We sell entry-level radio-controlled aircraft and want a camera quadcopter with propeller guards for first-time pilots, flown indoors and in calm air outdoors.
Most returns in this class come from blades that hit walls and from hard landings.

1. Volume: 50,000 a year. Factory cost: no more than USD 32, packed without the transmitter.
2. It holds height and position with the sticks released, also indoors without satellite reception.
3. Full throttle gives 1.9 N of lift at each rotor.
4. One charge gives 0.27 hours (16 minutes) of flight at an average of 52 W. It runs on 7.4 V lithium packs, to suit the charger we already stock.
5. Ready to fly it weighs no more than 450 g and fits a carton tray of 460 x 460 x 90 mm.
6. A flat wall, met at any heading, touches the guards before the blades. A level bump of 10 N on a guard must not bring it into the blades. Guards come off without tools.
7. Each leg takes 25 N upward in a hard landing.
8. It records 720p wide-angle video on a microSD card (15 x 11 x 1 mm) and sends a live picture. Camera and battery come out without tools.
9. At dusk the pilot can tell front from rear. The charge left shows on the craft.
10. A blocked propeller stops the motors by itself. The battery must pass the UN 38.3 transport tests.
11. Dry use, 0 to 40 °C.

We are a consumer-electronics and toy maker. In house or with nearby suppliers we have sheet-metal work, turning and milling, gear cutting, plastics and rubber moulding, die casting, foam and film cutting, 3D printing, circuit-board assembly and the usual catalogue parts.

The designer's answer:

### What each rotor must do

I budget 370 g, which weighs 3.63 N, so each rotor hovers on 0.91 N. Four times 1.9 N is 7.6 N, about twice the weight. The flight needs 52 W x 0.27 h = 14 Wh. Two 3.7 V, 2.0 Ah pouch cells in series hold 14.8 Wh and suit the charger's voltage.

### Large slow propellers, turned through a gear

Small propellers straight on the motors would be simplest. Ideal hover power rises as one over the rotor's radius, though. My estimate for 85 mm blades is 5.6 A from the pack, or 41 W. Blades of 50 mm would need about 1.7 times that, 70 W, and miss the 52 W. So I take three-bladed propellers of 85 mm radius on a 212 mm square. Neighbouring discs stay about 42 mm apart, and of the body itself only the corners lie under their edges.

At full lift I estimate 24 mN·m and 6,700 rpm at each rotor. A brushed motor of size 050 gives 1.68 mN·m per ampere above 0.4 A of friction. Driving directly it would need 24 / 1.68 + 0.4 = 14.7 A, more than the 14 A it draws when blocked. With 12 teeth driving 52 and 92% efficiency, 4 A gives 3.6 x 1.68 x 4.33 x 0.92 = 24 mN·m.

Brushless motors would run cooler and last longer. Each needs a three-phase controller with six switches, where a brushed motor needs one. The cost aim decides for brushed motors.

### The drive inside the leg

The motor is 27 mm long. Hung shaft-up in a hollow leg it adds no height, and the leg becomes its housing. A glass-filled nylon bracket holds motor and rotor axis 16 mm apart. The rotor shaft is 3 mm stainless steel in two 3 x 6 x 2.5 mm ball bearings, 14.1 mm apart between centres. Lift passes through a clip and a spacer into the lower bearing.

The pinion is turned and hobbed brass. With 12 teeth it needs a profile shift of about 0.30 to avoid undercut, so it has 0.3, and the acetal wheel has -0.3 to keep the centre distance. Two flats on the wheel's hub drive the propeller, so its screw carries no torque.

A hovering motor loses 2.1² x 0.53 W in its winding and about 1.4 W in friction, 3.7 W in all. Three slots over each wrist let downwash in, and vents under the motor let it out. Dry use allows these openings.

### A guard below the disc

A full ring round each propeller protects best. Its rim would be about 400 mm longer than an outward arc. At some 17 mm² of polypropylene that adds 6 g a guard, 25 g in all. I use an arc with three spokes. Its rim reaches 99 mm from the rotor axis against 85 mm for the blades.

The spokes pass under the disc, so upward bending is the danger. They are inverted tees, 9.2 mm deep near the pod and 4.2 mm near the rim, with a little over 5 mm to the blades. An open ring snaps over a bead on the pod.

### Two shells that make four tubes

Separate arms screwed to a body would add joints where bending is greatest. Instead, an upper and a lower shell each include half of every arm. The seam rises from 42 mm at the body to 48 mm at the pods.

A 25 N landing acts about 79 mm from the front arm's root, which gives 2.0 N·m. As one closed tube the root sees roughly 10 MPa, well under the 40 MPa or so at which ABS yields. Slip along the seam and the screw wells raise that, so screws at mid arm, wrist and tip clamp the halves together; the spigots there bite only after some slip. The 24 screws that join the shells all go in from below. Only the four spigots nearest the middle locate closely, with 0.15 mm a side; the rest have 0.25 mm for shrinkage.

### Pack and camera on slides

A belly hatch would need a door and a loose plug for the customer to mate. The pack slides in from the tail under a deck and plugs itself in. Its connector stands on a board held by ribs in the case, so the mating force bypasses the cells. Case and deck are flame-retardant ABS.

The camera slides out at the nose. A gimbal would steady the picture, but costs motors and mass; a fixed 140 degree module serves. Each unit has a moulded thumb latch.

### Sensing, lamps and wires

A gyro and barometer on the main board and an optical-flow sensor looking through the belly hold position. Front legs glow blue and rear legs green. Four red lamps under the spine show the charge.

Each arm carries two motor wires and two lamp wires to one plug. The signal leads have 2, 4, 5 and 6 ways, so none fits another's socket. A fold in the gauge wires lets the canopy lift 30 mm while still connected.

Firmware holds each motor to 4 A. Half a second at that limit on under 60% duty counts as a blocked rotor and stops all four.

### Processes at 50,000 a year

Printing would avoid moulds but takes machine time for every shell. At this volume, moulding wins for nearly all plastic pieces. Shell walls are 1.1 mm, and 1.35 mm in the upper arms to lead melt to the pods. Body sides have 2 degrees of draft. Foams are die cut.

### Assembly and service

The lower shell receives the flow sensor, battery socket, deck and main board. Legs go on from below; lamp boards and finished drives drop in from above. Camera, plugs and nose lens follow, then the canopy with its spine and gauge. Waist panels, guards, propellers and spinners close the build, and the pack slides in last. Changing a drive means removing the propellers, the waist panels and the upper shell.

### Check against the brief

1. **Cost:** not shown; pieces, moulds and assembly must be costed against the USD 32. Brushed motors, single-switch drives, moulded latches and the fixed camera serve it.
2. **Holding position:** to be tested; the sensors are there.
3. **Lift:** to be tested on a full pack, missed on a part-used one. At 29,000 rpm the motor needs 5.1 V plus 2.1 V for its resistance, 7.2 V in all. At 16.5 A a 7.4 V pack sags below that, so full lift fades as the pack runs down. A motor with less resistance must be found.
4. **Flight time:** missed, unless the cells are drained too far. 14.8 Wh at 52 W lasts 17 minutes to empty, a thin reserve. The flight takes 95% of the charge, deeper than lithium cells should be drained, so larger cells must go in, and the pack's case and bay, which these cells nearly fill, must grow with them. The pack voltage is met at 7.4 V; whether the charger takes the pack's XT30 plug is a question for the buyer.
5. **Mass and size:** about 410 x 410 x 76 mm in a tray of 460 x 460 x 90 mm, met. The budget is 370 g, but my estimate of the drawn pieces is nearer 400 g. Both are under 450 g; the excess costs flight time.
6. **Guards:** flat wall met, with 13 mm or more in hand. The 10 N bump is to be tested; I estimate 3.3 mm of lift. About 3 N straight up, or a hard crash, can still close the gap. Tool-free removal is missed: the ring snaps off by hand, but it lifts upward, so the propeller and its screw must come off first. Ring and bead must be changed so that the guard snaps on from below and comes off downward over the leg; its hold in the 10 N bump must then be worked out again.
7. **Landing:** to be tested by drops, for the seam's sake, once the root's stress with slip and screw wells is worked out.
8. **Camera:** recording and live picture are met by the module. Thumb latches free camera and battery, but the camera's lead is short; whether its plug clears the nose is to be tested, and the lead lengthened if not. The card is reached only with the pod out, and guards and blades show in the wide picture; unless the buyer agrees to that, the lens must tilt down. With all play taken up, the latch barbs keep 0.8 mm of hold at the camera and 0.5 mm at the pack.
9. **Lamps:** met, by leg colours and the four-lamp gauge.
10. **Blocked rotor and UN 38.3:** to be tested.
11. **Temperature:** to be tested; motor temperature at 40 °C is the open question.

Two more weak spots: the propeller hands are marked by pips but not keyed, so they can be swapped by mistake. A swapped one pushes down and can flip the craft at take-off, so wheel and propeller need a differently shaped drive for each hand, which costs a second wheel mould. The model below still lacks these drives, the guard that comes off downward, the motor with less resistance and the larger pack, and can't be released until it has them all. The motors' brushes wear; their life must be measured before release.

design.py (build123d, millimetres) builds the pieces and their assembly, and ends with product, the parts list, where each made piece names the folder of its shop programs. Its other words: bodies: what moves as one, the first standing still; joins: how the copies of a body hold; joints: a tree, each at 0 in the pose drawn; holds_by: the pair that keeps a setting, or hand, or load; stops: copies that meet at the end of a range; couples: gears, screws, belts and cables; cables: drawn only; order: each copy with the way it comes from, and how far; show: about six seconds of the product at work; yearly: how many are made in a year; spec: the ratings, loads, sizes and flows of such a product; drives: what moves each axis; balances: it walks, flies, swims or balances. Part 1 of 3:

FILE: design.py
import functools
import math

from build123d import *

# Body pieces are drawn with the nose toward -y and the left side toward +x; HEADING turns the whole craft round.
# In a pod, x runs outward along the arm. z is the height above the floor.
HEADING = Rot(0, 0, 180)

# Rotor pattern: place, heading of the arm, first blade's angle, sense seen from above (1 is anticlockwise)
ROTOR_SPAN = 106
FRONT_SWEEP = 20.5
REAR_SWEEP = 43
ROTORS = {
    "front left": (ROTOR_SPAN, -ROTOR_SPAN, -FRONT_SWEEP, 93.5, -1),
    "front right": (-ROTOR_SPAN, -ROTOR_SPAN, 180 + FRONT_SWEEP, 29, 1),
    "rear right": (-ROTOR_SPAN, ROTOR_SPAN, 180 - REAR_SWEEP, -4, -1),
    "rear left": (ROTOR_SPAN, ROTOR_SPAN, REAR_SWEEP, 99.5, 1),
}
PODS = [Location((x, y, 0), (0, 0, heading)) for x, y, heading, _, _ in ROTORS.values()]

# Shells. The seam is level round the body and climbs along each arm to its pod.
WALL = 1.1
UPPER_ARM_WALL = 1.35  # thicker, to lead the melt out to the pods
RIB = 1.0
COVE = 0.5  # radius of the inside corners of shells, cases and deck
SHUT_OFF = 4  # lean of an opening's edge where the mould's halves shut on each other
VESTIGE = 0.5  # room for what stands of a cut gate
SEAM = 42
POD_SEAM = 48
RAMP = (-76, -18)
SIDE_DRAFT = 2
BODY_PLAN = [(20.5, -87, 8), (26, -88.6, 1.5), (26.8, -52, 2), (17.3, -43.3, 0.5), (22.6, 9.6, 0.5), (40.2, 23.5, 2), (41.2, 42, 60), (40, 61.5, 2), (29.5, 65.6, 12), (22.5, 73, 1.5)]
# Rows: y, then half-width and height of each crease from the middle outward
BELLY_ROWS = [
    (-93, 12, 32.8, 16, 33.1, 19, 33.7, 25, 35.5, 30, 46),
    (-80, 12, 32, 16, 32.4, 19, 33.1, 24.5, 35, 29.5, 46),
    (-62, 12, 26.5, 15, 27.5, 17.7, 30, 24.5, 33.5, 29.5, 46),
    (-45, 12, 19, 15, 20.5, 17.7, 26, 24.5, 32, 29.5, 46),
    (-26, 13, 16.5, 17, 19, 19.6, 25.5, 27.5, 32, 32.5, 46),
    (29, 15.5, 16.5, 21.6, 19, 24.2, 25.5, 38.5, 32.5, 43.5, 46),
    (46, 16, 16.8, 23.2, 19.2, 25.8, 25.7, 38.8, 33, 43.8, 46),
    (57, 17, 18.2, 24.4, 20.5, 27, 27, 38.5, 34.5, 43.5, 46),
    (66, 17, 24.5, 24.4, 27.5, 27, 32.5, 38, 37.5, 43, 47),
    (79, 17, 36, 24, 37.5, 27, 39, 38, 40.5, 43, 48),
]
BELLY_BLENDS = (2.5, 0.9, 0.9, 2.5)
CANOPY_TOP = 58.5  # the canopy's top
CANOPY_ROWS = [
    (-93, 7, 43.8, 12, 43.7, 18, 43.5, 25, 43.2, 30, 36),
    (-78, 7, 49, 12, 48.8, 18, 48.2, 24.5, 47.2, 29.5, 37),
    (-65, 7.5, 52.5, 12, 52, 18, 50.5, 24.5, 49, 29.5, 38),
    (-45, 8, 55.5, 13, 54.6, 19, 50.3, 25, 48.8, 30, 38),
    (-20, 8.5, 57.7, 14.5, 56.6, 21.5, 51.2, 29.5, 49.5, 34.5, 38),
    (0, 9, CANOPY_TOP, 15.5, 57.3, 23.3, 52.2, 33.5, 50.2, 38.5, 38),
    (40, 9, CANOPY_TOP, 16, 57.3, 23.5, 54, 38, 51, 43.5, 38),
    (60, 9, 57, 16, 55.8, 23, 52.8, 37.5, 48.5, 43, 38),
    (79, 9, 50, 16, 49.3, 23, 47.5, 37, 44, 43, 36),
]
CANOPY_BLENDS = (1.5, 2.5, 1.2, 3)
CHIN_ROWS = [(-90, 24.6, 36.5, 25.2, 44), (-80, 23.9, 31.2, 24.9, 42), (-72, 21.8, 27, 23.5, 40), (-60, 18.5, 21.8, 20.6, 35), (-48, 15.3, 17, 17.5, 31), (-37, 12.3, 14.6, 15.5, 28), (-27, 9.6, 14.6, 14, 27)]
CHIN_STEP = 0.6
CHIN_GATE_Y = -31.5
CHIN_PANEL = [(19, -92, 1), (21.4, -77.5, 6), (8.2, -35, 5)]
THUMB_RAMP = (46, 16.8, 14)  # where the recess at the battery latch starts, and its slope
THUMB_PLAN = [(13.2, -3, 1), (18.6, 12, 1), (19, 22, 1)]
THUMB_DISH = (11, 26, 1)  # place along the recess, radius, depth
SCOOP = (11, 72, 22)  # radius across, radius along, half length
BELLY_SCOOP, CANOPY_SCOOP = (38.3, 42.5, 21.7), (30, 39, 62.4)  # its centre under and over a rear shoulder
NOSE_STEPS = [(-73.5, 8), (-78.5, 9.5), (-83.5, 11)]  # y, half-width
NOSE_STEP_L, NOSE_STEP_RISE = 2, 0.6
# Arms: distance from the rotor axis, half-width, underside, top
FRONT_ARM_ROWS = [(-92, 10.7, 35, 47), (-76, 10.3, 35, 49.5), (-53, 9.8, 38, 52.5), (-30, 9.5, 41.2, 54.7), (-9, 9.4, 41.8, 55.5)]
REAR_ARM_ROWS = [(-104, 13.1, 34.8, 48.5), (-78, 12.9, 35, 50), (-55, 12, 37.7, 52.6), (-30, 10.6, 41.2, 54.7), (-9, 9.7, 41.8, 55.5)]
ARM_FULLNESS = 2.7
CUFF_PLAN = [(-82, -14, 1), (-57.5, -14, 1), (-57.5, 2.4, 2), (-74.5, 1.6, 2)]
FAIRING_PLAN = [(-82, -14, 1), (-57.5, -14, 1), (-57.5, -8, 1), (-83, -7.5, 0.5), (-53, 0, 0.8), (-91, 8.5, 1), (-91, -5, 1)]  # on top, the cuff runs into a pointed fairing
CUFF_RISE = 1
ARM_RIBS = (-42, -68)
ARM_FIN = (-31.3, -37.5, 35.5)
# Pods
POD_R = 15.3
POD_FLOOR = 41
POD_TOP = 58
POD_BEAD = (16, 46, POD_SEAM)  # the guard snaps over this bead
POD_NECK_R = 3.7
TIP_X, TIP_R = 16, 2.6
POD_INLETS, POD_INLET_PITCH = (-32, -21.5, 1.8), 2.9  # from, to and width of three slots that lead the downwash to the motor
PIP_R, PIP_H, PIP_PITCH, POD_PIP_X, BLADE_PIP_X = 0.6, 0.45, 2.2, -5, 15  # one pip on clockwise blades and their pods, two on the others

# Screws: 1.7 mm self-tapping, driven from below into the upper shell's bosses
SCREW_D = 1.7
PILOT_R = 0.66
CLEAR_R = 0.98
WELL_R = 1.85
BOSS_R = 2.0
SPIGOT_R, SPIGOT_PLAY = 1.7, 0.15
KEY_REACH, FAR_PLAY = 60, 0.25  # the four spigots this near the middle locate the shells; the other spigots and their screws have room for shrinkage
WELL_BOSS_R = 2.85
WELL_FLOOR = 1.3
SHELL_SCREW_L, LEG_SCREW_L, BOARD_SCREW_L, GAUGE_SCREW_L, FLOW_SCREW_L = 6, 10, 8, 5, 4
BODY_SCREWS = [(25.3, 65.2, SEAM - 1), (36.6, 28, SEAM - 1), (23, -54, SEAM - 1), (19.5, -83.3, SEAM - 3.5)]  # x, y, where the bosses meet
WAIST_SCREW = (24.3, -12.5)
WRIST_SCREW = (-25.4, 6.5)
POD_SCREWS = [WRIST_SCREW, (WRIST_SCREW[0], -WRIST_SCREW[1]), (TIP_X, 0)]
FRONT_ARM_SCREW, REAR_ARM_SCREW = -55.5, -60
LUG_T, UPPER_LUG_T = 1.2, 3.8

# Waist panels: y, centre and outer x of the section, its bottom and top
PANEL_ROWS = [(-54, 13, 21.8, 24.5, 50), (-14, 16.2, 28.8, 22.8, 52.4), (25, 19.3, 34.4, 22.8, 53.4)]
PANEL_WIDEST = 41
PANEL_GAP = 0.15

# Spine with the battery gauge and the power button
SPINE_PLAN = [(3.8, -66, 1), (5.9, -12, 100), (6.2, 52, 1)]
SPINE_SUNK, SPINE_PROUD = 0.7, 1.6
SPINE_NOSE_SCREW = (-55, 48.9)  # y, face under the head
GATE_PEG_Y = -6.5
GAUGE_LAMPS = [5 + 10 * k for k in range(4)]
GAUGE_PIP_R = 1.2
GAUGE_SCREWS = (-1.5, 49.5)
GAUGE_BOARD = (12, -5.5, 60, 51.9)  # width, from, to, underside
GAUGE_T = 1.2
GAUGE_TOP = GAUGE_BOARD[3] + GAUGE_T
SMALL_BOARD_T = 0.8
BUTTON = (11, 3.6, 56, 59.3)  # width, length, y, top
BUTTON_FLANGE, BUTTON_PLAY = 1.0, 0.3
SWITCH_H, SWITCH_TRAVEL = 1.6, 0.2

# Nose lamp
NOSE_Y = BODY_PLAN[0][1]
NOSE_LENS = (15, 37.3, 18)  # half-width of its notch, underside, half-width of its face
NOSE_BOARD = (35, 7, -78, 37)  # width, height, back face, lower edge
NOSE_PADS_Z = NOSE_BOARD[3] + NOSE_BOARD[1] / 2

# Camera pod: it slides in from the front on two rails
CAMERA_BAY = [(14.1, -95, 0), (14.1, -71.6, 3), (9, -50.4, 1.5)]
CAMERA_PLAN = [(13.8, -84.6, 1.5), (13.8, -71.6, 3), (8.75, -50.7, 1.3)]
CAMERA_ROWS = [(-87, 3.6, 16.6, 8.5, 24, 16, 32), (-72, 3.6, 16.6, 8.3, 22.5, 16, 29.5), (-60, 4.8, 17.2, 8.3, 21, 16, 25), (-48, 5.2, 18.4, 8.3, 19.2, 16, 21)]
CAMERA_TOP = 33.9
CAMERA_LID_T = 1.3
CAMERA_WING = (15.6, -62)  # half-width and rear end of the lid's runners, which reach behind the pod's centre of mass
CAMERA_RAMP_X = 13.3  # the runners are ramped outside this
CAMERA_PLAY = 0.2
CAMERA_ROOF = CAMERA_TOP + CAMERA_LID_T + CAMERA_PLAY
CAMERA_MOUTH = -85.1  # where the rails begin
CAMERA_LEAD_IN = (2, 0.6)  # length and rise of the ramps on rails, runners, lid and roof
CAMERA_LATCH = (3.3, -59.4, 21.2, 1.4, 1.0)  # half-width, root; underside, thickness and barb of the tongue, which opens at 5 N
LENS_Z, LENS_R, LENS_RING_R, LENS_Y = 23, 4.1, 5.3, -86.3
CAMERA_BOARD = (17, -82, -60, 29.6)  # width, from, to, underside
CAMERA_STOP = (7, 0.9)  # x and thickness of the two ribs ahead of that board
CAMERA_TAB = (12, -51.2)  # width and end of the board's tail, with card holder and socket
CARD, CARD_PROUD = (11, 15, 1), 2.7  # microSD; it stands out of the pod for a fingertip
AERIAL_HOOD = (-7.7, 20, 2.7, -63.4, -77)  # x, z, radius, from, to
AERIAL_GROOVE = 1.6
HOOD_Y = (-60.5, -53)  # the walls that carry the rear of the roof

# Battery pack: it slides in from the tail
PACK_HALF, PACK_FRONT = 16.2, -25
PACK_NOSE = (3.5, 1.5, 2)  # length of the chamfers that lead it in, and their depth at the sides and below
PACK_PLAN = [(PACK_HALF - PACK_NOSE[1], PACK_FRONT, 1.5), (PACK_HALF, PACK_FRONT + PACK_NOSE[0], 4), (PACK_HALF, 62, 4), (18.2, 68, 4), (18.9, 72.5, 1.5), (10, 79.2, 12), (0, 80.6, 20)]
PACK_BOTTOM, PACK_TOP = 24, 44.4
PACK_WALL = 1.0
PACK_SEAM = PACK_TOP - PACK_WALL
PACK_PLAY = 0.3
LAP, LIP, CEMENT_GAP = 1.2, 1.2, 0.05  # the lids of pack and camera lap inside their cases, for solvent cement
TAIL_BAY = [(13.9, 56, 0.8), (16.6, 62, 4), (18.5, 68, 4), (19.6, 79, 0)]
TAIL_TOP_BAY = [(14, 62.5, 0.8), (18.5, 68, 3), (19.6, 79, 0)]
TAIL_CHIN = [(13.6, 56.3, 1.3), (22, 74.5, 1), (22, 84, 1)]
TAIL_CREST = [(13.7, 62.8, 1.3), (22, 73, 1), (22, 84, 1)]
TAIL_LOW_ROWS = [(54, 7.5, 19, 15, 20.3, 22, 30), (63, 7.5, 20.5, 15, 22.3, 22, 33), (70, 7.5, 23.5, 14.5, 26.5, 21.5, 38), (76, 6, 28.5, 13, 32, 20.5, 44), (83, 4, 38, 10, 40.5, 19.5, 49)]
TAIL_TOP_ROWS = [(60, 8, 56.8, 16, 55.7, 23, 52), (70, 8, 53.8, 15.5, 52.6, 23, 48), (83, 5, 46, 12, 45, 22, 41)]
PACK_LATCH = (5.3, 63, 21.9, 1.0, 0.8)  # half-width, root; underside, thickness and barb of the tongue, which opens at 7 N
LATCH_SLOT = 1.0
LATCH_NOSE, LATCH_REACH = 2.2, 11
LATCH_RAMP = (4, 1.8)  # length and rise of the ramps up to a ridge
SHIELD_LEDGE, SHIELD_R = 1.0, 0.5
CELL = (29.5, 72, 8.5, -12)  # width, length, thickness, front end
PROTECTION_BOARD = (29.2, 1.6, -15)  # width, thickness, back face
CELL_PAD = (24, 50, 2)  # squeezed to 1.4
# The XT30UPB pair: each half stands on a board, which takes the push and the pull
POWER_PLUG, POWER_KEY = (10.2, 5.2), (1.7, 1.3)  # housing; the two cut corners at its minus end
POWER_PITCH, POWER_PIN_D, POWER_TAIL_D, POWER_TAIL_L = 5, 2, 1.6, 2.5
POWER_BODY_L, POWER_NOSE_L, POWER_SOCKET_L = 4, 5.9, 10.5
POWER_RIM, POWER_LEAD_IN = 0.6, 0.4
POWER_Z, POWER_FLOAT = 38.6, 0.3
POWER_BACK = PROTECTION_BOARD[2] - PROTECTION_BOARD[1]
POWER_FACE, POWER_SEAT = POWER_BACK - POWER_BODY_L - 0.3, POWER_Z - POWER_PLUG[1] / 2  # the socket's mouth and underside
SOCKET_BOARD = (16, 9, 1.6)
SOCKET_BOARD_Y, SOCKET_BOARD_LOW = POWER_FACE - POWER_SOCKET_L - SOCKET_BOARD[2], POWER_SEAT + POWER_PLUG[1] - SOCKET_BOARD[1]
LEAD_PITCH, LEAD_DROP, LEAD_HOLE_D = 4.8, 4, 1.6  # the two leads leave that board under the socket
PEDESTAL_Y = (-38.5, PACK_FRONT - 0.5)
RAIL_X, RAIL_RAMP = 15, (49, 19)  # where the rails begin to fall toward the mouth, and their slope

# Deck, main board and flow sensor
VOLTS, MOTOR_AMPS, PACK_AMPS = 7.4, 4, 16.5
DECK_Z, DECK_T = PACK_TOP + PACK_PLAY, 1.0
DECK_FLARE = (56, 61.5, 2.6)  # from, to and rise of the lip that leads the pack in
DECK_PLAN = [(6, -33, 1), (7.5, -39, 1), (14.6, -39, 2), (17.9, -22, 5), (17.9, 16, 1), (23.3, 19, 2), (23.3, 51, 2), (20, DECK_FLARE[0] + 0.5, 1)]
DECK_SKIRT = (-20, 51, 39, 1.8)  # from, to, lower edge, flare behind that
DECK_SCREW = (20, 47)
KEEPER_T = 1.2  # the ribs over the battery's socket
BOARD_HOLES = [(side * x, y) for x, y in ((11, -35.5), (20, 22)) for side in (1, -1)]
SLEEVE_R, FLANGE_D = 1.9, 5.4
PAD_R, PAD_HOLE_R, PAD_T, PAD_FITTED = 5, 2, 2, 1.4
BOARD_Z, BOARD_T = DECK_Z + DECK_T + PAD_FITTED, 1.0
BOARD_PLAN = [(15.4, -50, 1), (15.4, -30, 20), (17.6, -8, 20), (17.6, 11, 1), (24, 16, 1), (24, 34, 1.5)]
BOARD_FRONT, BOARD_REAR = BOARD_PLAN[0][1], BOARD_PLAN[-1][1]
BOARD_HOLE_R, GAUGE_HOLE_R = 2.1, 1.0
POWER_PADS_Y = -39.1
BAROMETER, BAROMETER_FOAM, BAROMETER_ROOM_D = (10.5, -2), (12, 12, 1.5), 6
GAUGE_PADS = (44, 1.6)  # y and pitch of the ribbon on the gauge board
LAMP_PADS = (2.9, 17.3)  # half pitch and height of the leads on a lamp board
AERIAL_PAD = (-13.9, -13.9)
AERIAL = (-29.5, 39, 29, 31)  # x, z, start and length of the quarter wave, in the hollow of a shoulder
AERIAL_D, AERIAL_FORKS = 1.13, (33, 55)
ARM_SOCKET = (12, 7.6, 2.0, 4, 2.0)  # Molex Pico-Lock 2.0: width, depth, height, ways, pitch
# JST SH, each lead with its own count of ways, so that none fits another's socket: nose lamps, camera, flow sensor, gauge
NOSE_SOCKET, SIGNAL_SOCKET, FLOW_SOCKET, GAUGE_SOCKET = ((ways + 2, 4.25, 2.9, ways, 1.0) for ways in (2, 4, 5, 6))
FRONT_SOCKET_X, REAR_SOCKET_X, SIGNAL_SOCKET_X = 7.5, 14, 9
FLOW = (8.6, -15.4, 2.6)  # window: x, y, radius
FLOW_Z, FLOW_T, FLOW_SCREW_PITCH = 21.4, 0.6, 14

# Leg: an oval cone to the foot and a box round the motor
LEG_WALL = 1.1
LEG_ROWS = [(7.5, -5.8, 6.6, 6.5), (16, -4.5, 8.2, 8.1), (28, -2.8, 10.2, 8.9), (37, -1.2, 12, 9.5), (POD_FLOOR + 3, 0.6, 14, 10.6)]  # z, centre, half-length, half-width
LEG_BOX = [(-27, 4.3, 1.5), (-24.2, 4.6, 0.5), (-21.6, 7.7, 3), (-5, 7.7, 1)]  # its narrow end, the duct for the leads, leaves the wrist screws free
LEG_SEAT = [(-27, 3.6, 1.5), (-21.2, 7.7, 4), LEG_BOX[-1]]
LEG_SPIGOT_H = 1
LEG_BOX_FLOOR = 15.3
LEG_SIDE_SCREW = (-2, 11.8, 38)  # x, y, face under the head
LEG_END_SCREW = (-28.8, 0, 35)
LEG_WINDOW = (12, 3.9, 6.2)  # sill, half-width there and at the top
LEG_LENS_BACK = (-5.7, 15.6)  # x at the floor and lean of the lens's back face
LEG_SLOT = (-18, 28, 2)
LEG_SIDE_HOLE = (-10.5, 26, 1.3)
MOTOR_WINDOW = (-16.4, 3.2)
LAMP_BOARD = (11, 14.5, -6.4, 13.5)  # width, height, back face, lower edge
FOOT_X, FOOT_H, FOOT_R, FOOT_TIP_R = LEG_ROWS[0][1], LEG_ROWS[0][0], 6.4, 3.4
FOOT_STEM, FOOT_BARB = (2.5, 3.5), 0.45

# Drive
MODULE = 0.5
PINION_TEETH, GEAR_TEETH = 12, 52
TOOTH_SHIFT, BACKLASH = 0.3, 0.06
CENTRES = MODULE * (PINION_TEETH + GEAR_TEETH) / 2
MOTOR = (15.5, 12, 27)  # size 050 can: diameter, over the flats, length
MOTOR_FACE, MOTOR_BORE, BRUSH_CAP_L = 45.5, 9, 3
MOTOR_SHAFT_D, MOTOR_BOSS_D, MOTOR_SCREW_PITCH = 1.5, 5, 9
BRACKET_PLAN = [(-23.7, 5.6, 4), (-10.5, 5.6, 3), (-2, 13.4, 2), (5.6, 3.2, 3)]
BRACKET_T, BRACKET_TOP = 1.3, 48.2
BRACKET_TAIL = (-33, 1.8, 1.9)  # x of its screw, width, radius of its eye
BRACKET_SEAT = 44.2
BEARING = (3, 6, 2.5)  # MR63ZZ
BEARING_Z = (31, 45.1)
TUBE_R = 4.1
SPACER_D, SPACER_L = 5, 1.1  # they leave the rotor 0.35 of end play; it stands lifted, as in flight
GEAR_Z, GEAR_W, GEAR_WEB = 49, 3, 1.2
GEAR_HUB_R, DRIVE_R, DRIVE_FLATS, DRIVE_TOP = 3.2, 2.9, 4.9, 64
PINION_Z, PINION_W, PINION_BORE, PINION_LEAD_IN = 48.6, 4, 1.45, 0.25
SHAFT_D, KNURL_D, KNURL_L = BEARING[0], 3.1, 8
HUB_WEB, SPINNER_FLOOR = 1.4, 1.2
SHAFT_Z = (27.5, DRIVE_TOP + HUB_WEB + SPINNER_FLOOR)  # it runs through both, so that the screw tightens on steel
SHAFT_HOLE_R = KNURL_D / 2 + 0.1
CLIP_GROOVE_D, CLIP_T, CLIP_GROOVE_W = 2.3, 0.6, 0.65  # DIN 6799
CLIP_Z = BEARING_Z[0] - SPACER_L - CLIP_GROOVE_W
M16_D, M16_CORE_D, PROP_SCREW_L, MOTOR_SCREW_L = 1.6, 1.25, 4, 3
PROP_FLANGE_D = 4.5
SHAFT_THREAD_L, SHAFT_HOLE_L = 4.6, 5.6

# Propeller: radius, leading and trailing edge from the blade's line, pitch angle, thickness
BLADE_ROWS = [(6, 5, 6, 27, 1.7), (18, 6.2, 10.3, 25, 1.5), (35, 6.9, 12.5, 21, 1.3), (51, 6.6, 12, 16, 1.15), (68, 5.7, 9.2, 12.5, 1), (85, 4.2, 4.8, 10, 0.85)]
BLADES, BLADE_Z, BLADE_EDGE, BLADE_CAMBER = 3, 64.7, 0.7, 0.045
HUB_R, HUB_Z = 9.5, (60, 68)
HUB_WALL = 1.0
SPINNER_WELL_R = PROP_FLANGE_D / 2 + 0.15
HEIGHT = 76

# Guard
GUARD_R, GUARD_RIM_W = 99.5, 4.6
GUARD_RING = (16.1, 19.3, 44, 50.6)  # inner and outer radius, underside, top
GUARD_MOUTH = 133  # the ring's ends, degrees from the middle spoke
GUARD_NOTCH_R = 0.6
GUARD_SPOKE_ANGLE, GUARD_SPOKE_OFFSET, GUARD_SPOKE_W, GUARD_MIDDLE_W = 61.6, 4.2, 5, 4.4
GUARD_SPOKE_Z, GUARD_SPOKE_T = 44.2, 2
GUARD_WEB = (2.2, 9.2, 4.2)  # a web on each spoke: its width, and the spoke's depth with it near the ring and near the rim
GUARD_RIM_Z = (53.6, 57.8)
GUARD_FLAT = 12  # the spokes level out this far inside the rim
GUARD_BARBS, GUARD_BARB_ARC, GUARD_BARB, GUARD_BARB_LEAD = (-112, -40, 40, 112), 18, 0.65, 26

FOOTED = (Align.CENTER, Align.CENTER, Align.MIN)
HUNG = (Align.CENTER, Align.CENTER, Align.MAX)


def slope(degrees):
    return math.tan(math.radians(degrees))


def polar(radius, degrees):
    return radius * math.cos(math.radians(degrees)), radius * math.sin(math.radians(degrees))


def both_x(half):
    """An outline from its +x half."""
    return [*half, *((-x, *rest) for x, *rest in reversed(half) if x)]


def both_y(half):
    """An outline from its +y half."""
    return [*half, *((x, -y, *rest) for x, y, *rest in reversed(half) if y)]


def oblong(x0, x1, y0, y1, radius=0):
    return [(x0, y0, radius), (x1, y0, radius), (x1, y1, radius), (x0, y1, radius)]


def corners(points):
    """For each corner of an outline: its place, the ways to both neighbours, its mitre (inward, for a wall of 1) and the tangent of half its turn."""
    spots = [Vector(p[0], p[1]) for p in points]
    around = list(zip(spots[-1:] + spots[:-1], spots, spots[1:] + spots[:1]))
    sense = math.copysign(1, sum(b.cross(c).Z for _, b, c in around))
    for a, b, c in around:
        come, go = (b - a).normalized(), (c - b).normalized()
        spread = 1 + come.dot(go)
        yield b, a - b, c - b, Vector(-come.Y - go.Y, come.X + go.X) * (sense / spread), sense * come.cross(go).Z / spread


def shrunk(points, by):
    """An outline (x, y, corner radius) moved inward."""
    return [(*tuple(b + mitre * by)[:2], p[2] and max(p[2] - math.copysign(1, turn) * by, 0.15)) for p, (b, _, _, mitre, turn) in zip(points, corners(points))]


def eased(points, wall):
    """An outline whose corners stay round enough to take a cove inside a wall of that thickness."""
    return [(x, y, max(r, wall + 3 * COVE) if wall and turn > 0 else r) for (x, y, r), (*_, turn) in zip(points, corners(points))]


def cove(part, low=-math.inf, high=math.inf, longer=0):
    """Rounds the corners that a part's last feature left between two heights."""
    fillet([e for e in part.edges(Select.NEW) if e.length > longer and low < e.bounding_box().min.Z and e.bounding_box().max.Z < high], COVE)


def outline(points, z=0, blended=False):
    """A closed wire. A corner's third number is its radius, or the length of its blend."""
    ends, bends = [], []
    for p, (b, back, on, _, turn) in zip(points, corners(points)):
        b += Vector(0, 0, z)
        reach = min(p[2] * (1 if blended else abs(turn)), 0.48 * back.length, 0.48 * on.length)
        start, end = b + back.normalized() * reach, b + on.normalized() * reach
        ends.append((start, end))
        bends.append([] if not reach else [Edge.make_bezier(start, b, end) if blended else Edge.make_tangent_arc(start, -back, end)])
    return Wire([e for k, bend in enumerate(bends) for e in (*bend, Edge.make_line(ends[k][1], ends[(k + 1) % len(ends)][0]))])


def prism(points, z0, z1, draft=0.6, inset=0, datum=None, plane=Plane.XY):
    """An outline drawn from z0 to z1, narrowing by its draft; it has its true size at datum (z0 if none is given)."""
    datum, way = z0 if datum is None else datum, math.copysign(slope(draft), z1 - z0 if draft > 0 else z0 - z1)
    return plane.location * Solid.make_loft([outline(shrunk(points, inset + (z - datum) * way), z) for z in (z0, z1)], ruled=True)


def post(x, y, z0, z1, radius, draft=0.6):
    """A round boss or core pin with that radius at z0, growing toward z1."""
    plane = Plane((x, y, z0), x_dir=(1, 0, 0), z_dir=(0, 0, z1 - z0))
    return Solid.make_cone(radius, radius + abs(z1 - z0) * slope(draft), abs(z1 - z0), plane) if draft else Solid.make_cylinder(radius, abs(z1 - z0), plane)


def rib(x0, x1, y0, y1, z0, z1):
    """A rib with that size at its free end z0, thickening toward its root z1."""
    return prism(oblong(x0, x1, y0, y1), z0, z1, -0.55)


def block(x0, x1, y0, y1, z0, z1):
    return Solid.make_box(abs(x1 - x0), abs(y1 - y0), abs(z1 - z0), Plane((min(x0, x1), min(y0, y1), min(z0, z1))))


def across(points, half, inset=0):
    """An outline (y, z, corner radius) drawn across the body to that half-width."""
    return prism(points, -half, half, 0, inset, plane=Plane.YZ)


def pips(z, sense):
    """The row of pips that matches a propeller to its pod, on a face at about that height."""
    return [post(x, 0, z + PIP_H, z - PIP_H, PIP_R, 10) for x in ((-PIP_PITCH / 2, PIP_PITCH / 2) if sense > 0 else (0,))]


def turned(points, arc=360):
    """A profile (radius, z, corner radius) revolved about z."""
    return Solid.revolve(Face(Plane.XZ.location * outline(points)), arc, Axis.Z)


def along(rows, at):
    """The row at any place, on smooth curves through the rows that never overshoot them."""
    rates = [[(v - u) / (b[0] - a[0]) for u, v in zip(a, b)] for a, b in zip(rows, rows[1:])]
    slopes = [rates[0], *([2 * p * q / (p + q) if p * q > 0 else 0 for p, q in zip(a, b)] for a, b in zip(rates, rates[1:])), rates[-1]]
    k = max(0, min(len(rows) - 2, sum(r[0] <= at for r in rows) - 1))
    h = rows[k + 1][0] - rows[k][0]
    t = (at - rows[k][0]) / h
    return [(1 + 2 * t) * (1 - t) ** 2 * a + t * (1 - t) ** 2 * h * p + t * t * (3 - 2 * t) * b + t * t * (t - 1) * h * q for a, b, p, q in zip(rows[k], rows[k + 1], slopes[k], slopes[k + 1])]


def stations(first, last, count):
    return [first + (last - first) * k / (count - 1) for k in range(count)]


def hull(rows, blends, inset, lid, count, trim=0):
    """A creased body lofted along y, closed by a flat face at the height lid. trim shortens its rear end."""
    def creases(y):
        row = along(rows, y)
        half = list(zip(row[1::2], row[2::2], [*blends, 0]))
        return both_x([*half, (half[-1][0], lid, 0)])

    sections = []
    for y in stations(rows[0][0], rows[-1][0] - trim, count):
        moved = []
        for p, q, (b, _, _, mitre, turn) in zip(creases(y), creases(y + 0.1), corners(creases(y))):
            lean = Vector(q[0] - p[0], q[1] - p[1]).dot(mitre.normalized()) / 0.1
            moved.append((*tuple(b + mitre * inset * math.hypot(1, lean))[:2], p[2] and max(p[2] - turn * inset, 0.3)))
        sections.append(Plane.XZ.offset(-y).location * outline(moved, blended=True))
    return Solid.make_loft(sections)


def oval(wide, deep, fullness):
    """Thirteen points on half a superellipse."""
    turns = [math.pi * k / 12 for k in range(13)]
    reach = [(abs(math.cos(t)) ** fullness + abs(math.sin(t)) ** fullness) ** (-1 / fullness) for t in turns]
    return [(wide * r * math.cos(t), deep * r * math.sin(t)) for r, t in zip(reach, turns)]


def bow(points):
    """A spline closed by a straight line."""
    return Wire([Edge.make_spline([Vector(p) for p in points], parameters=list(range(len(points)))), Edge.make_line(points[-1], points[0])])


def seam_at(x):
    """The seam's height along an arm."""
    return SEAM + (POD_SEAM - SEAM) * min(max((x - RAMP[0]) / (RAMP[1] - RAMP[0]), 0), 1)


def in_pod(pod, x, y, z):
    return tuple((pod * Pos(x, y, z)).position)


def arm_rows(pod):
    return FRONT_ARM_ROWS if pod.position.Y < 0 else REAR_ARM_ROWS


def arm_screw(pod):
    return FRONT_ARM_SCREW if pod.position.Y < 0 else REAR_ARM_SCREW


def below_arm_seam(shift=0):
    profile = [(RAMP[0] - (RAMP[1] - RAMP[0]) / 6, SEAM - (POD_SEAM - SEAM) / 6 + shift, 0), (RAMP[1], POD_SEAM + shift, 0), (30, POD_SEAM + shift, 0), (30, 30, 0), (RAMP[0], 30, 0)]
    return prism(profile, -26, 26, 0, plane=Plane.XZ)


@functools.cache
def below_seam(shift=0):
    """All that lies under the seam."""
    return block(-200, 200, -200, 200, -40, SEAM + shift).fuse(*(pod * below_arm_seam(shift) for pod in PODS))


def arm(rows, side, inset):
    """The upper (1) or lower (-1) half of an arm. It runs 2 mm past the seam, which gives its rim draft."""
    sections = []
    for x in stations(rows[0][0], rows[-1][0], 9):
        _, half, bottom, top = along(rows, x)
        middle = seam_at(x) - 2 * side
        deep = abs((top if side > 0 else bottom) - middle)
        wide = half / (1 - (2 / deep) ** ARM_FULLNESS) ** (1 / ARM_FULLNESS)
        sections.append(bow([(x, y, middle + side * z) for y, z in oval(wide - inset, deep - inset, ARM_FULLNESS)]))
    return Solid.make_loft(sections)


def pod_cup(side, inset):
    """The dome over the gear (1) or the cup under it (-1)."""
    if side > 0:
        half = [(POD_R + 0.1, POD_SEAM - 3, 0), (POD_R - 0.2, 53.4, 4), (8.5, POD_TOP, 8)]
    else:
        half = [(POD_R - 0.3, POD_FLOOR, 2.2), (POD_R + 0.1, POD_SEAM + 3, 0)]
    half = shrunk(both_x(half), inset)[:len(half)]
    return turned([(0, half[0][1], 0), *half, (0, half[-1][1], 0)])


def crest(depth):
    """All that lies deeper than that under the canopy's middle line."""
    line = [(-12, y, along(CANOPY_ROWS, y)[2] - depth) for y in stations(-72, 60, 23)]
    foot = [line[-1], (-12, 60, 40), (-12, -72, 40), line[0]]
    return Solid.extrude(Face(Wire([Edge.make_spline([Vector(p) for p in line]), *(Edge.make_line(a, b) for a, b in zip(foot, foot[1:]))])), (24, 0, 0))


def body_walls(side, inset):
    """The body's sides, drafted away from the seam."""
    return prism(eased(both_x(BODY_PLAN), inset), SEAM - 2.6 * side, SEAM + 31 * side, SIDE_DRAFT, inset, SEAM)


def limbs(side, inset):
    """The arms and pods of one shell."""
    out = []
    for pod in PODS:
        out += [pod * arm(arm_rows(pod), side, inset * (UPPER_ARM_WALL / WALL if side > 0 else 1)), pod * pod_cup(side, inset)]
        if side < 0:
            out.append(pod * prism(both_y(LEG_SEAT), POD_FLOOR + inset, POD_SEAM - 1.6, -0.6, inset))
    return out


def scoops(centre, inset):
    """The hollows in the two rear shoulders."""
    x, y, z = centre
    wide, long, half = SCOOP
    fall = long - math.sqrt(long ** 2 - half ** 2)
    edge = [(wide + inset - fall, -half), (wide + inset, 0), (wide + inset - fall, half)]
    axis = [edge[2], (0, half), (0, -half), edge[0]]
    spindle = Solid.revolve(Face(Wire([Edge.make_three_point_arc(*edge), *(Edge.make_line(a, b) for a, b in zip(axis, axis[1:]))])), 360, Axis.Y)
    return [Pos(side * x, y, z) * Rot(0, math.copysign(90, SEAM - z), 0) * spindle for side in (1, -1)]


@functools.cache
def lower_skin(inset=0):
    """The lower half's outer body, or the room inside a wall of that thickness."""
    chin = hull(CHIN_ROWS, (1,), inset * (1 + CHIN_STEP / WALL), 50, 22, inset)
    if not inset:
        chin = chin.cut(prism(both_x(CHIN_PANEL), 34, 10, -1).cut(hull(CHIN_ROWS, (1,), CHIN_STEP, 50, 22, 1)))
    start, height, rise = THUMB_RAMP
    ramp = Plane((0, start, height), x_dir=(1, 0, 0), z_dir=(0, *polar(1, 90 + rise)))
    place, dish, depth = THUMB_DISH
    with BuildPart() as skin:
        add(hull(BELLY_ROWS, BELLY_BLENDS, inset, 60, 26))
        add(chin)
        add(body_walls(-1, inset), mode=Mode.INTERSECT)
        if inset == WALL:
            cove(skin, high=SEAM + 2)
        add(prism(both_x(THUMB_PLAN), inset, -5, -30, -0.6 * inset, plane=ramp), mode=Mode.SUBTRACT)
        add(ramp.location * Pos(0, place, depth - dish) * Rot(90, 0, -90) * Solid.make_sphere(dish + inset), mode=Mode.SUBTRACT)
        add(scoops(BELLY_SCOOP, inset), mode=Mode.SUBTRACT)
        add(limbs(-1, inset))
    return skin.part


@functools.cache
def upper_skin(inset=0):
    """The upper half's outer body, or the room inside a wall of that thickness."""
    with BuildPart() as skin:
        add(hull(CANOPY_ROWS, CANOPY_BLENDS, inset, 25, 22))
        add(body_walls(1, inset), mode=Mode.INTERSECT)
        if inset == WALL:
            cove(skin, low=SEAM - 2.5)
        add(prism(both_x(SPINE_PLAN), 48, 62, -1, -0.05 - inset).cut(crest(SPINE_SUNK + inset)), mode=Mode.SUBTRACT)
        add(scoops(CANOPY_SCOOP, inset), mode=Mode.SUBTRACT)
        add(limbs(1, inset))
    return skin.part


def cuffs(side):
    """The raised cuffs on one shell's front arms."""
    cuff = PODS[0] * (arm(FRONT_ARM_ROWS, side, -CUFF_RISE) & prism(FAIRING_PLAN if side > 0 else CUFF_PLAN, SEAM + 1 - 5 * side, SEAM + 1 + 13 * side, 4, datum=SEAM + 1))
    return [cuff, cuff.mirror(Plane.YZ)]


def pod_tip(side):
    return post(TIP_X, 0, 53.8 if side > 0 else 43, POD_SEAM - 1.5 * side, TIP_R - 0.1, 1)


def body_screws():
    """x, y, the height at which the two bosses meet, and the seam's height there."""
    arms = [(*in_pod(pod, arm_screw(pod), 0, seam_at(arm_screw(pod)) - 1), seam_at(arm_screw(pod))) for pod in PODS]
    return [(side * x, y, meet, SEAM) for x, y, meet in BODY_SCREWS for side in (1, -1)] + arms


def pod_screws(pod=Location()):
    return [(*in_pod(pod, x, y, seam_at(x) - 1), seam_at(x)) for x, y in POD_SCREWS]


def shell_screws():
    return body_screws() + [screw for pod in PODS for screw in pod_screws(pod)]


def screw_play(x, y):
    return SPIGOT_PLAY if math.hypot(x, y) < KEY_REACH else FAR_PLAY


def screw_well(x, y, meet, seam):
    """A well in the lower shell, the socket for the upper boss's spigot, and the hole between them."""
    return [post(x, y, meet - WELL_FLOOR, 12, WELL_R - 0.05, 0.5), post(x, y, meet, seam + 1, SPIGOT_R + SPIGOT_PLAY), post(x, y, meet - 2, meet + 1, SCREW_D / 2 + screw_play(x, y), 0)]


def upper_bosses(screws):
    """Bosses, their spigots and their pilot holes."""
    return ([post(x, y, seam - 4, 62, BOSS_R - 0.13, 0.7) for x, y, _, seam in screws],
            [post(x, y, meet, seam + 1, SPIGOT_R + SPIGOT_PLAY - screw_play(x, y)) for x, y, meet, seam in screws],
            [post(x, y, meet + 5.4, meet - 1, PILOT_R - 0.04, 0.7) for x, y, meet, _ in screws])


def leg_cone(inset):
    sections = [Wire([Edge.make_ellipse(long + 0.01 - inset * 1.03, wide - inset, Plane((x, 0, z)))]) for z, x, long, wide in (along(LEG_ROWS, z) for z in stations(LEG_ROWS[0][0] + inset, LEG_ROWS[-1][0], 7))]
    return Solid.make_loft(sections)


def leg_body(inset):
    return leg_cone(inset).fuse(prism(both_y(LEG_BOX), POD_FLOOR + 2, LEG_BOX_FLOOR + inset, 0.55, inset, POD_FLOOR))


def pod_opening():
    """The hole in a pod's floor for the motor, the bearing tube and the leads, with a notch over the leg lens's gate."""
    return prism(both_y([(-25.7, 2.9, 0.6), (-20.8, 6.4, 3), (-10, 6.4, 1), (-6.5, 8, 1), (4, 8, 3), (9, 3.5, 1), (9, 1.5, 0.5), (12.3, 1.5, 0.5)]), POD_FLOOR - 1, BRACKET_SEAT + 2, -0.6)


def waist_lug(side, z0, z1, radius):
    x, y = WAIST_SCREW
    return prism([(side * (x - 4.4), y - radius, 0), (side * (x + radius), y - radius, radius - 0.15), (side * (x + radius), y + radius, radius - 0.15), (side * (x - 4.4), y + radius, 0)], z0, z1, 1)


def camera_pocket():
    """The camera's bay, with the flared way for its runners through the front wall."""
    half, (long, rise) = CAMERA_WING[0] + PACK_PLAY, CAMERA_LEAD_IN
    flare = [(NOSE_Y - long / 2, CAMERA_ROOF - 1, 0), (NOSE_Y + long, CAMERA_ROOF - 0.3, 0), (NOSE_Y - long / 2, CAMERA_ROOF + 1.5 * rise + 0.15, 0)]
    return [prism(both_x(CAMERA_BAY), CAMERA_ROOF, 10, -0.55, 0.15), prism(oblong(-half, half, -96, CAMERA_MOUTH), CAMERA_ROOF, 10, -0.55), across(flare, half - 0.1)]


def camera_runway():
    """The room over the camera's rails, which begin with a ramp."""
    (long, rise), start, end = CAMERA_LEAD_IN, CAMERA_MOUTH - 0.2, CAMERA_WING[1] + 0.5
    return across([(start, CAMERA_TOP - 1.1 * rise, 0), (CAMERA_MOUTH + long, CAMERA_TOP, 0), (end, CAMERA_TOP, 0), (end, CAMERA_ROOF - 0.1, 0), (start, CAMERA_ROOF - 0.1, 0)], CAMERA_WING[0] + PACK_PLAY - 0.1)


def behind_hood():
    """All that lies behind the leaning plane on which the camera bay's walls and roof end."""
    top, end = CAMERA_ROOF + WALL, HOOD_Y[1]
    return across([*((end + (top - z) * slope(SHUT_OFF), z, 0) for z in (5, 45)), (end + 10, 45, 0), (end + 10, 5, 0)], 20)


def nose_notch():
    return prism(oblong(-NOSE_LENS[0], NOSE_LENS[0], NOSE_Y - 3, NOSE_Y + 2.6), NOSE_LENS[1], SEAM + 1, -SHUT_OFF)


def pack_way():
    return rib(-PACK_HALF - 0.2, PACK_HALF + 0.2, 54, 80, PACK_BOTTOM - 0.1, SEAM + 1)


def latch_ridge(sizes, edge):
    """The ridge behind which a latch's barb drops, and two ribs that ramp up to it."""
    half, root, tongue = sizes[:3]
    way, top, (long, rise) = math.copysign(1, edge - root), tongue - 0.02, LATCH_RAMP
    catch = edge + way * (LATCH_REACH - LATCH_NOSE - 0.2)
    head = catch - way * 1.2
    ramp = [(head + way * 0.5, top, 0), (head, top, 0), (head - way * 1.5 * long, top - 1.5 * rise, 0), (head - way * 1.5 * long, 14, 0), (head + way * 0.5, 14, 0)]
    return [rib(-half - 1, half + 1, *sorted((catch, head)), top, 14), *(Pos(side * half / 2, 0, 0) * across(ramp, RIB / 2) for side in (1, -1))]


def pack_rails():
    """Two ribs whose coved feet run out into the belly."""
    start, fall = RAIL_RAMP
    ramp = across([(start - 3, PACK_BOTTOM + 3 * slope(fall), 0), (start + 15, PACK_BOTTOM - 15 * slope(fall), 0), (start + 15, PACK_BOTTOM + 3, 0)], 20)
    belly = hull(BELLY_ROWS, BELLY_BLENDS, WALL, 60, 26)
    floor = lambda x, y: min(p.Z for p, _ in belly.find_intersection_points(Axis((x, y, 0), (0, 0, 1))))

    def flank(way, y):
        top = RAIL_X + way * RIB / 2
        root = top + way * (PACK_BOTTOM - floor(top, y)) * slope(0.6)
        low, rise = floor(root, y), floor(root + way * COVE, y) - floor(root, y)
        return [(top, PACK_BOTTOM, 0), (root, low, COVE), (root + 5 * way * COVE, low + 5 * rise - 0.15, 0)]

    rail = Solid.make_loft([Plane.XZ.offset(-y).location * outline([*flank(1, y), (RAIL_X, floor(RAIL_X, y) - 2, 0), *flank(-1, y)[::-1]]) for y in stations(PACK_FRONT + 1, start + 9.5, 12)]).cut(ramp)
    return [rail, rail.mirror(Plane.YZ)]


def pedestal():
    """Two slotted walls take the socket board's push and pull, and let it float; a rib between them carries the socket."""
    inner, (rear, front) = POWER_PLUG[0] / 2 + POWER_FLOAT, PEDESTAL_Y
    slot = rib(-10, 10, SOCKET_BOARD_Y - 0.1, SOCKET_BOARD_Y + SOCKET_BOARD[2] + 0.1, SOCKET_BOARD_LOW, SEAM)
    walls = [rib(*sorted((side * (inner + 0.05), side * (inner + WALL))), rear, front, SEAM - 0.5, 14).cut(slot) for side in (1, -1)]
    return [*walls, rib(-inner - 0.5, inner + 0.5, front - 1.5, front - 0.5, POWER_SEAT, 14)]


def leg_sockets(grow=0):
    x, y, _ = LEG_SIDE_SCREW
    return [pod * post(x, side * y, POD_FLOOR + LEG_SPIGOT_H + 0.15 + grow, POD_FLOOR - 1, SPIGOT_R + SPIGOT_PLAY + grow) for pod in PODS for side in (1, -1)]

def make_lower_shell():
    wing = CAMERA_WING[0]
    lamp_width, _, lamp_back, lamp_low = NOSE_BOARD
    bead_r, bead_low, bead_high = POD_BEAD
    aerial_x, aerial_z = AERIAL[:2]
    tail_x = BRACKET_TAIL[0]
    flow_screws = [(FLOW[0], FLOW[1] + side * FLOW_SCREW_PITCH / 2) for side in (1, -1)]
    deck_posts = [*BOARD_HOLES, *((side * DECK_SCREW[0], DECK_SCREW[1]) for side in (1, -1))]
    leg_screws = [(LEG_SIDE_SCREW[0], side * LEG_SIDE_SCREW[1]) for side in (1, -1)]
    # Bosses for the shell's screws, the flow sensor and the deck
    bosses = [post(x, y, seam + 4, 18, WELL_BOSS_R - 0.05) for x, y, _, seam in shell_screws()]
    bosses += [post(x, y, FLOW_Z, 15, 1.8) for x, y in flow_screws] + [post(x, y, DECK_Z, 14, 1.7, 0.55) for x, y in deck_posts]
    # Three seats for each motor bracket, and the boss of the leg's end screw
    seats = [post(x, y, BRACKET_SEAT + 1, 40, 2.9) for x, y in leg_screws] + [prism(oblong(tail_x - BOSS_R, LEG_END_SCREW[0] + BOSS_R, -BOSS_R, BOSS_R, 1.8), MOTOR_FACE, 39, -0.6)]
    # Slotted posts for the nose lamp board, forks for the aerial
    slot = rib(-lamp_width / 2 - 0.2, lamp_width / 2 + 0.2, lamp_back - SMALL_BOARD_T - 0.1, lamp_back + 0.1, lamp_low, 50)
    ribs = [rib(side * (wing + 0.6), side * (lamp_width / 2 + 1.25), lamp_back - SMALL_BOARD_T - 1.15, lamp_back + 1.15, lamp_low + 3.5, 28).cut(slot) for side in (1, -1)]
    notch = rib(aerial_x - 0.6, aerial_x + 0.6, 0, 80, aerial_z - 0.6, SEAM)
    ribs += [rib(aerial_x - 1.8, aerial_x + 1.8, y - RIB / 2, y + RIB / 2, aerial_z + 2, 24).cut(notch) for y in AERIAL_FORKS]
    # A wall follows each edge of the camera bay: in front its top is the rail, behind it carries the roof
    hood = prism(both_x(CAMERA_BAY), CAMERA_ROOF + WALL, 15, -0.55, 0.1 - WALL).cut(behind_hood(), rib(-20, 20, -96, HOOD_Y[0], CAMERA_TOP, SEAM))
    roof = prism(both_x(CAMERA_BAY), CAMERA_ROOF + WALL, CAMERA_ROOF - 1, -0.55, 0.7) & block(-20, 20, NOSE_Y, HOOD_Y[0] + 1, 30, 40)
    with BuildPart() as room:
        add(lower_skin(WALL))
        # Arm ribs
        add([pod * rib(x - RIB / 2, x + RIB / 2, -14, 14, seam_at(x) - 2, 30) for pod in PODS for x in ARM_RIBS], mode=Mode.SUBTRACT)
        cove(room, longer=3)
        add(pedestal(), mode=Mode.SUBTRACT)
        cove(room, longer=3)
        add(hood, mode=Mode.SUBTRACT)
        fillet([e for e in room.edges(Select.NEW) if e.bounding_box().size.Y > 0.5 and e.bounding_box().max.Z < CAMERA_TOP - 0.2], COVE)
        add([*bosses, *pack_rails(), roof], mode=Mode.SUBTRACT)
        add(ribs + [pod * seat for pod in PODS for seat in seats] + latch_ridge(PACK_LATCH, TAIL_CHIN[0][1]) + latch_ridge(CAMERA_LATCH, CAMERA_PLAN[-1][1]), mode=Mode.SUBTRACT)
    fin_start, fin_end, fin_low = ARM_FIN
    fin = prism([(fin_start, fin_low, 0), (fin_start - 1, fin_low, 0), (fin_end, 40.7, 0), (fin_start + 0.2, 41.6, 0)], -RIB / 2, RIB / 2, 0, plane=Plane.XZ)
    wells = [hole for screw in shell_screws() for hole in screw_well(*screw)]
    wells += [post(side * WAIST_SCREW[0], WAIST_SCREW[1], SEAM - 2, SEAM + 1, CLEAR_R, 0) for side in (1, -1)]
    pilots = [post(x, y, DECK_Z - 6, DECK_Z + 1, PILOT_R, 0) for x, y in deck_posts] + [post(x, y, FLOW_Z - 3.9, FLOW_Z + 1, PILOT_R, 0) for x, y in flow_screws]
    floor_holes = [pod_opening(), *(s for x, y in leg_screws for s in (post(x, y, BRACKET_SEAT, 46, 1.93), post(x, y, 40, 46, CLEAR_R, 0)))]
    floor_holes += [post(LEG_END_SCREW[0], 0, 46, 39, PILOT_R - 0.03), post(tail_x, 0, BRACKET_TOP - SHELL_SCREW_L - 0.55, 46, PILOT_R - 0.03)]
    with BuildPart() as shell:
        add(lower_skin())
        add(cuffs(-1) + [pod * s for pod in PODS for s in (post(0, 0, bead_low, bead_high + 1, bead_r - 0.04, 1), pod_tip(-1), fin, post(LEG_END_SCREW[0] - 0.1, 0, POD_FLOOR, 43, 2.2))])
        add(below_seam(), mode=Mode.INTERSECT)
        add(room.part, mode=Mode.SUBTRACT)
        add([post(x, y, DECK_Z, SEAM, 1.7, 0.55) for x, y in deck_posts] + [waist_lug(side, SEAM, SEAM - LUG_T, 2.3) for side in (1, -1)])
        add(wells + pilots + leg_sockets() + [pod * hole for pod in PODS for hole in floor_holes], mode=Mode.SUBTRACT)
        # Flow window, camera bay, lamp notch, battery bay
        add([post(*FLOW[:2], 19, 14, FLOW[2], 0), *camera_pocket(), camera_runway(), nose_notch(), prism(both_x(TAIL_BAY), SEAM + 1, 12, -0.55, 0.1), pack_way()], mode=Mode.SUBTRACT)
    return shell.part


def nose_steps():
    tops = [along(CANOPY_ROWS, y + NOSE_STEP_L / 2)[2] + NOSE_STEP_RISE / 3 for y, _ in NOSE_STEPS]
    return [prism(oblong(-half, half, y - NOSE_STEP_L / 2, y + NOSE_STEP_L / 2, 0.6), top, top - NOSE_STEP_RISE - 1, -10) for (y, half), top in zip(NOSE_STEPS, tops)]


def pod_inlets():
    start, end, width = POD_INLETS
    return [prism(oblong(start, end, k * POD_INLET_PITCH - width / 2, k * POD_INLET_PITCH + width / 2, 0.8), 52.4, 58, -1) for k in (-1, 0, 1)]


def make_upper_shell():
    """It runs out over the pods. Spigots at mid arm, wrist and tip key it to the lower shell, so that each arm is a closed tube."""
    _, lamp_high, lamp_back, lamp_low = NOSE_BOARD
    tail_x, tail_y, _ = BODY_SCREWS[0]
    nose_y, nose_z = SPINE_NOSE_SCREW
    bosses, spigots, pilots = upper_bosses(shell_screws())
    with BuildPart() as room:
        add(upper_skin(WALL))
        add(bosses, mode=Mode.SUBTRACT)
        add([Pos(side * tail_x, tail_y, 0) * Rot(0, 0, 90 - side * 50) * rib(0, 5, -1.5, 1.5, SEAM - 4, 62) for side in (1, -1)], mode=Mode.SUBTRACT)
        # Arm ribs, ribs that keep the nose lamp board down, stand-offs for the gauge board
        add([rib(side * 9, side * (9 + RIB), lamp_back - 2.5, lamp_back + 1.5, lamp_low + lamp_high + 0.3, 55) for side in (1, -1)], mode=Mode.SUBTRACT)
        add([pod * rib(x - RIB / 2, x + RIB / 2, -14, 14, seam_at(x) + 4.5, 60) for pod in PODS for x in ARM_RIBS], mode=Mode.SUBTRACT)
        cove(room, longer=3)
        add([post(0, y, GAUGE_TOP, 60, 2.95) for y in GAUGE_SCREWS] + [post(0, nose_y, nose_z, 60, 2.95)], mode=Mode.SUBTRACT)
        # A flat stop over the button's flange
        add(rib(-7.3, 7.3, BUTTON[2] - 5, BUTTON[2] + 2.7, GAUGE_TOP + SWITCH_H + BUTTON_FLANGE + BUTTON_PLAY, 60), mode=Mode.SUBTRACT)
    with BuildPart() as shell:
        add(upper_skin())
        add(cuffs(1) + nose_steps() + [pod * pod_tip(1) for pod in PODS] + [waist_lug(side, SEAM - 1, SEAM + UPPER_LUG_T, 1.9) for side in (1, -1)])
        add([pod * Location((POD_PIP_X, 0, 0), (0, 0, 90)) * pip for pod, rotor in zip(PODS, ROTORS.values()) for pip in pips(POD_TOP, rotor[4])])
        add(below_seam(), mode=Mode.SUBTRACT)
        add(room.part, mode=Mode.SUBTRACT)
        add(spigots)
        # A peg locates the spine
        add(post(0, GATE_PEG_Y, CANOPY_TOP, CANOPY_TOP - 1.5, 2))
        add(pilots + [pod * s for pod in PODS for s in (post(0, 0, POD_TOP - 3, POD_TOP + 1, POD_NECK_R, 0), *pod_inlets())], mode=Mode.SUBTRACT)
        add([post(side * WAIST_SCREW[0], WAIST_SCREW[1], SEAM + 5, SEAM - 1, PILOT_R - 0.04, 0.7) for side in (1, -1)], mode=Mode.SUBTRACT)
        # Openings under the spine, button hole, battery bay
        add([post(0, y, GAUGE_TOP - 1, 60, 1.9) for y in GAUGE_SCREWS] + [post(0, nose_y, nose_z + WALL, 58, 1.9), post(0, nose_y, nose_z - 1, 58, CLEAR_R, 0)], mode=Mode.SUBTRACT)
        add(prism(oblong(-2.3, 2.3, GAUGE_LAMPS[0] - 2.3, GAUGE_LAMPS[-1] + 2.3 + VESTIGE, 2), 55, 60, -0.6), mode=Mode.SUBTRACT)
        add(prism(button_plan(), 54, 60, 0, -0.2), mode=Mode.SUBTRACT)
        add(prism(both_x(TAIL_TOP_BAY), SEAM - 2, 60, -0.55), mode=Mode.SUBTRACT)
    return shell.part


def button_plan():
    width, length, y, _ = BUTTON
    return oblong(-width / 2, width / 2, y - length / 2, y + length / 2, 1)


def panel_body(inset):
    sections = []
    for y in stations(PANEL_ROWS[0][0], PANEL_ROWS[-1][0], 5):
        _, centre, outer, bottom, top = along(PANEL_ROWS, y)
        sections.append(bow([(centre + x, y, PANEL_WIDEST + z * ((top - PANEL_WIDEST if z > 0 else PANEL_WIDEST - bottom) - inset)) for z, x in ((a / 10, b / 10 * (outer - centre - inset)) for a, b in oval(10, 10, 2.2))]))
    return Solid.make_loft(sections)


def panel_seat():
    """The body's side, which the waist panel butts on."""
    return [prism(both_x(BODY_PLAN), SEAM, SEAM + side * 25, SIDE_DRAFT, -PANEL_GAP) for side in (1, -1)]


def panel_well(grow=0):
    x, y = WAIST_SCREW
    head = SEAM - LUG_T - 1.2
    return post(x, y, head + grow, 10, WELL_R + grow).fuse(post(x, y, head - 1, SEAM - LUG_T + 0.5 * bool(grow), CLEAR_R + grow, 0))


def make_left_waist_panel():
    """Its boss and a finger fork round the shells' lugs, so that it hangs there until its screw is in."""
    x, y = WAIST_SCREW
    top, half = SEAM - LUG_T, WELL_R + 1.1
    boss = prism([(x - half, y - half, half - 0.2), (x + 9, y - half - 0.2, 0), (x + 9, y + half + 0.2, 0), (x - half, y + half, half - 0.2)], 20, top, 0)
    finger = prism(oblong(y - 2.5, y + 2.5, SEAM + UPPER_LUG_T + 0.1, SEAM + UPPER_LUG_T + 1.4), x + 9, x - 2.5, 2.5, datum=x + 1.9, plane=Plane.YZ)
    with BuildPart() as panel:
        add(panel_body(0) & block(0, 50, PANEL_ROWS[0][0] + 1, PANEL_ROWS[-1][0] - 1, 0, 70))
        add(panel_body(WALL).cut(boss, finger), mode=Mode.SUBTRACT)
        add(panel_seat(), mode=Mode.SUBTRACT)
        add(panel_well(), mode=Mode.SUBTRACT)
    return panel.part


def make_right_waist_panel():
    with BuildPart() as panel:
        add(make_left_waist_panel())
        mirror(about=Plane.YZ, mode=Mode.REPLACE)
    return panel.part


def make_spine():
    top = CANOPY_TOP
    nose_y, nose_z = SPINE_NOSE_SCREW
    nose_top = nose_z + GAUGE_SCREW_L + 0.5
    with BuildPart() as spine:
        add(prism(both_x(SPINE_PLAN), 50, 62, 1, 0.05))
        add(crest(-SPINE_PROUD), mode=Mode.INTERSECT)
        add(crest(SPINE_SUNK - 0.05), mode=Mode.SUBTRACT)
        add([post(0, y, GAUGE_TOP, top, SPIGOT_R) for y in GAUGE_SCREWS] + [post(0, nose_y, nose_z + WALL, nose_top, SPIGOT_R)])
        add([post(0, y, top - 1, GAUGE_TOP - 1, PILOT_R - 0.03) for y in GAUGE_SCREWS] + [post(0, nose_y, nose_top, nose_z, PILOT_R - 0.03)], mode=Mode.SUBTRACT)
        add([post(0, y, 55, 62, GAUGE_PIP_R, 0) for y in GAUGE_LAMPS] + [post(0, GATE_PEG_Y, top + VESTIGE, 55, 2.15)], mode=Mode.SUBTRACT)
    return spine.part


def make_gauge_lens():
    """A light guide over the four gauge lamps. Two feet stand on the board, so that the spine traps it."""
    top = CANOPY_TOP
    with BuildPart() as lens:
        with BuildSketch(Plane.XY.offset(top - SPINE_SUNK)):
            with Locations((0, (GAUGE_LAMPS[0] + GAUGE_LAMPS[-1]) / 2)):
                SlotCenterToCenter(GAUGE_LAMPS[-1] - GAUGE_LAMPS[0], 4, rotation=90)
        extrude(amount=-1.4, taper=1)
        add([post(0, (a + b) / 2 + 1, GAUGE_TOP, top - SPINE_SUNK - 1, 1) for a, b in (GAUGE_LAMPS[:2], GAUGE_LAMPS[2:])])
        with Locations([(0, y, top - SPINE_SUNK) for y in GAUGE_LAMPS]):
            Cylinder(GAUGE_PIP_R - 0.12, SPINE_SUNK + SPINE_PROUD + 0.1, align=FOOTED)
        chamfer(lens.edges().group_by(Axis.Z)[-1], 0.3)
    return lens.part


def make_power_button():
    width, length, y, top = BUTTON
    seat = GAUGE_TOP + SWITCH_H
    with BuildPart() as button:
        with BuildSketch(Plane.XY.offset(seat)):
            with Locations((0, y)):
                RectangleRounded(width + 2.4, length + 1.6, 1)
        extrude(amount=BUTTON_FLANGE)
        add(prism(button_plan(), seat + BUTTON_FLANGE, top, 1))
        chamfer(button.edges().group_by(Axis.Z)[-1], 0.4)
    return button.part


def make_nose_lens():
    """A bar with a fork at each end, which slides down over the edges of its notch."""
    half, bottom, face = NOSE_LENS
    front, behind = NOSE_Y - 0.05, NOSE_Y + WALL + 0.3
    plan = both_x([(face, front - 1.2, 0.4), (face, front, 0), (half - 0.15, front, 0), (half - 0.15, behind, 0), (half + 1.2, behind, 0), (half + 1.2, behind + 1.2, 0.2), (half - 1.3, behind + 1.2, 0.2), (half - 2.3, front + 0.6, 0.5)])
    with BuildPart() as lens:
        add(prism(plan, SEAM - 0.05, bottom, 0.55))
    return lens.part


def latch(sizes, edge):
    """What frees a thumb latch from the floor round it, and the tongue with its barb that reaches past the edge."""
    half, root, tongue, thick, barb = sizes
    way = math.copysign(1, edge - root)
    slots = [rib(*sorted((side * half, side * (half + LATCH_SLOT))), *sorted((root, edge + way * 2)), 12, tongue + thick + 1) for side in (1, -1)]
    start, tip = edge - way * 0.8, edge + way * LATCH_REACH
    catch = tip - way * LATCH_NOSE
    profile = [(start, tongue, 0), (catch, tongue, 0), (catch, tongue - barb, 0), (catch + way * 0.4, tongue - barb, 0), (tip, tongue + 0.3, 0), (tip, tongue + thick, 0), (start, tongue + thick, 0)]
    return slots, across(profile, half - 0.2)


def camera_body(inset):
    with BuildPart() as body:
        add(hull(CAMERA_ROWS, (2.4 + 0.4 * inset, 3), inset, 40, 8))
        add(prism(eased(both_x(CAMERA_PLAN), inset), CAMERA_TOP + 2 * bool(inset), 12, 1, inset, CAMERA_TOP), mode=Mode.INTERSECT)
        if inset == PACK_WALL:
            cove(body, high=CAMERA_TOP)
    return body.part
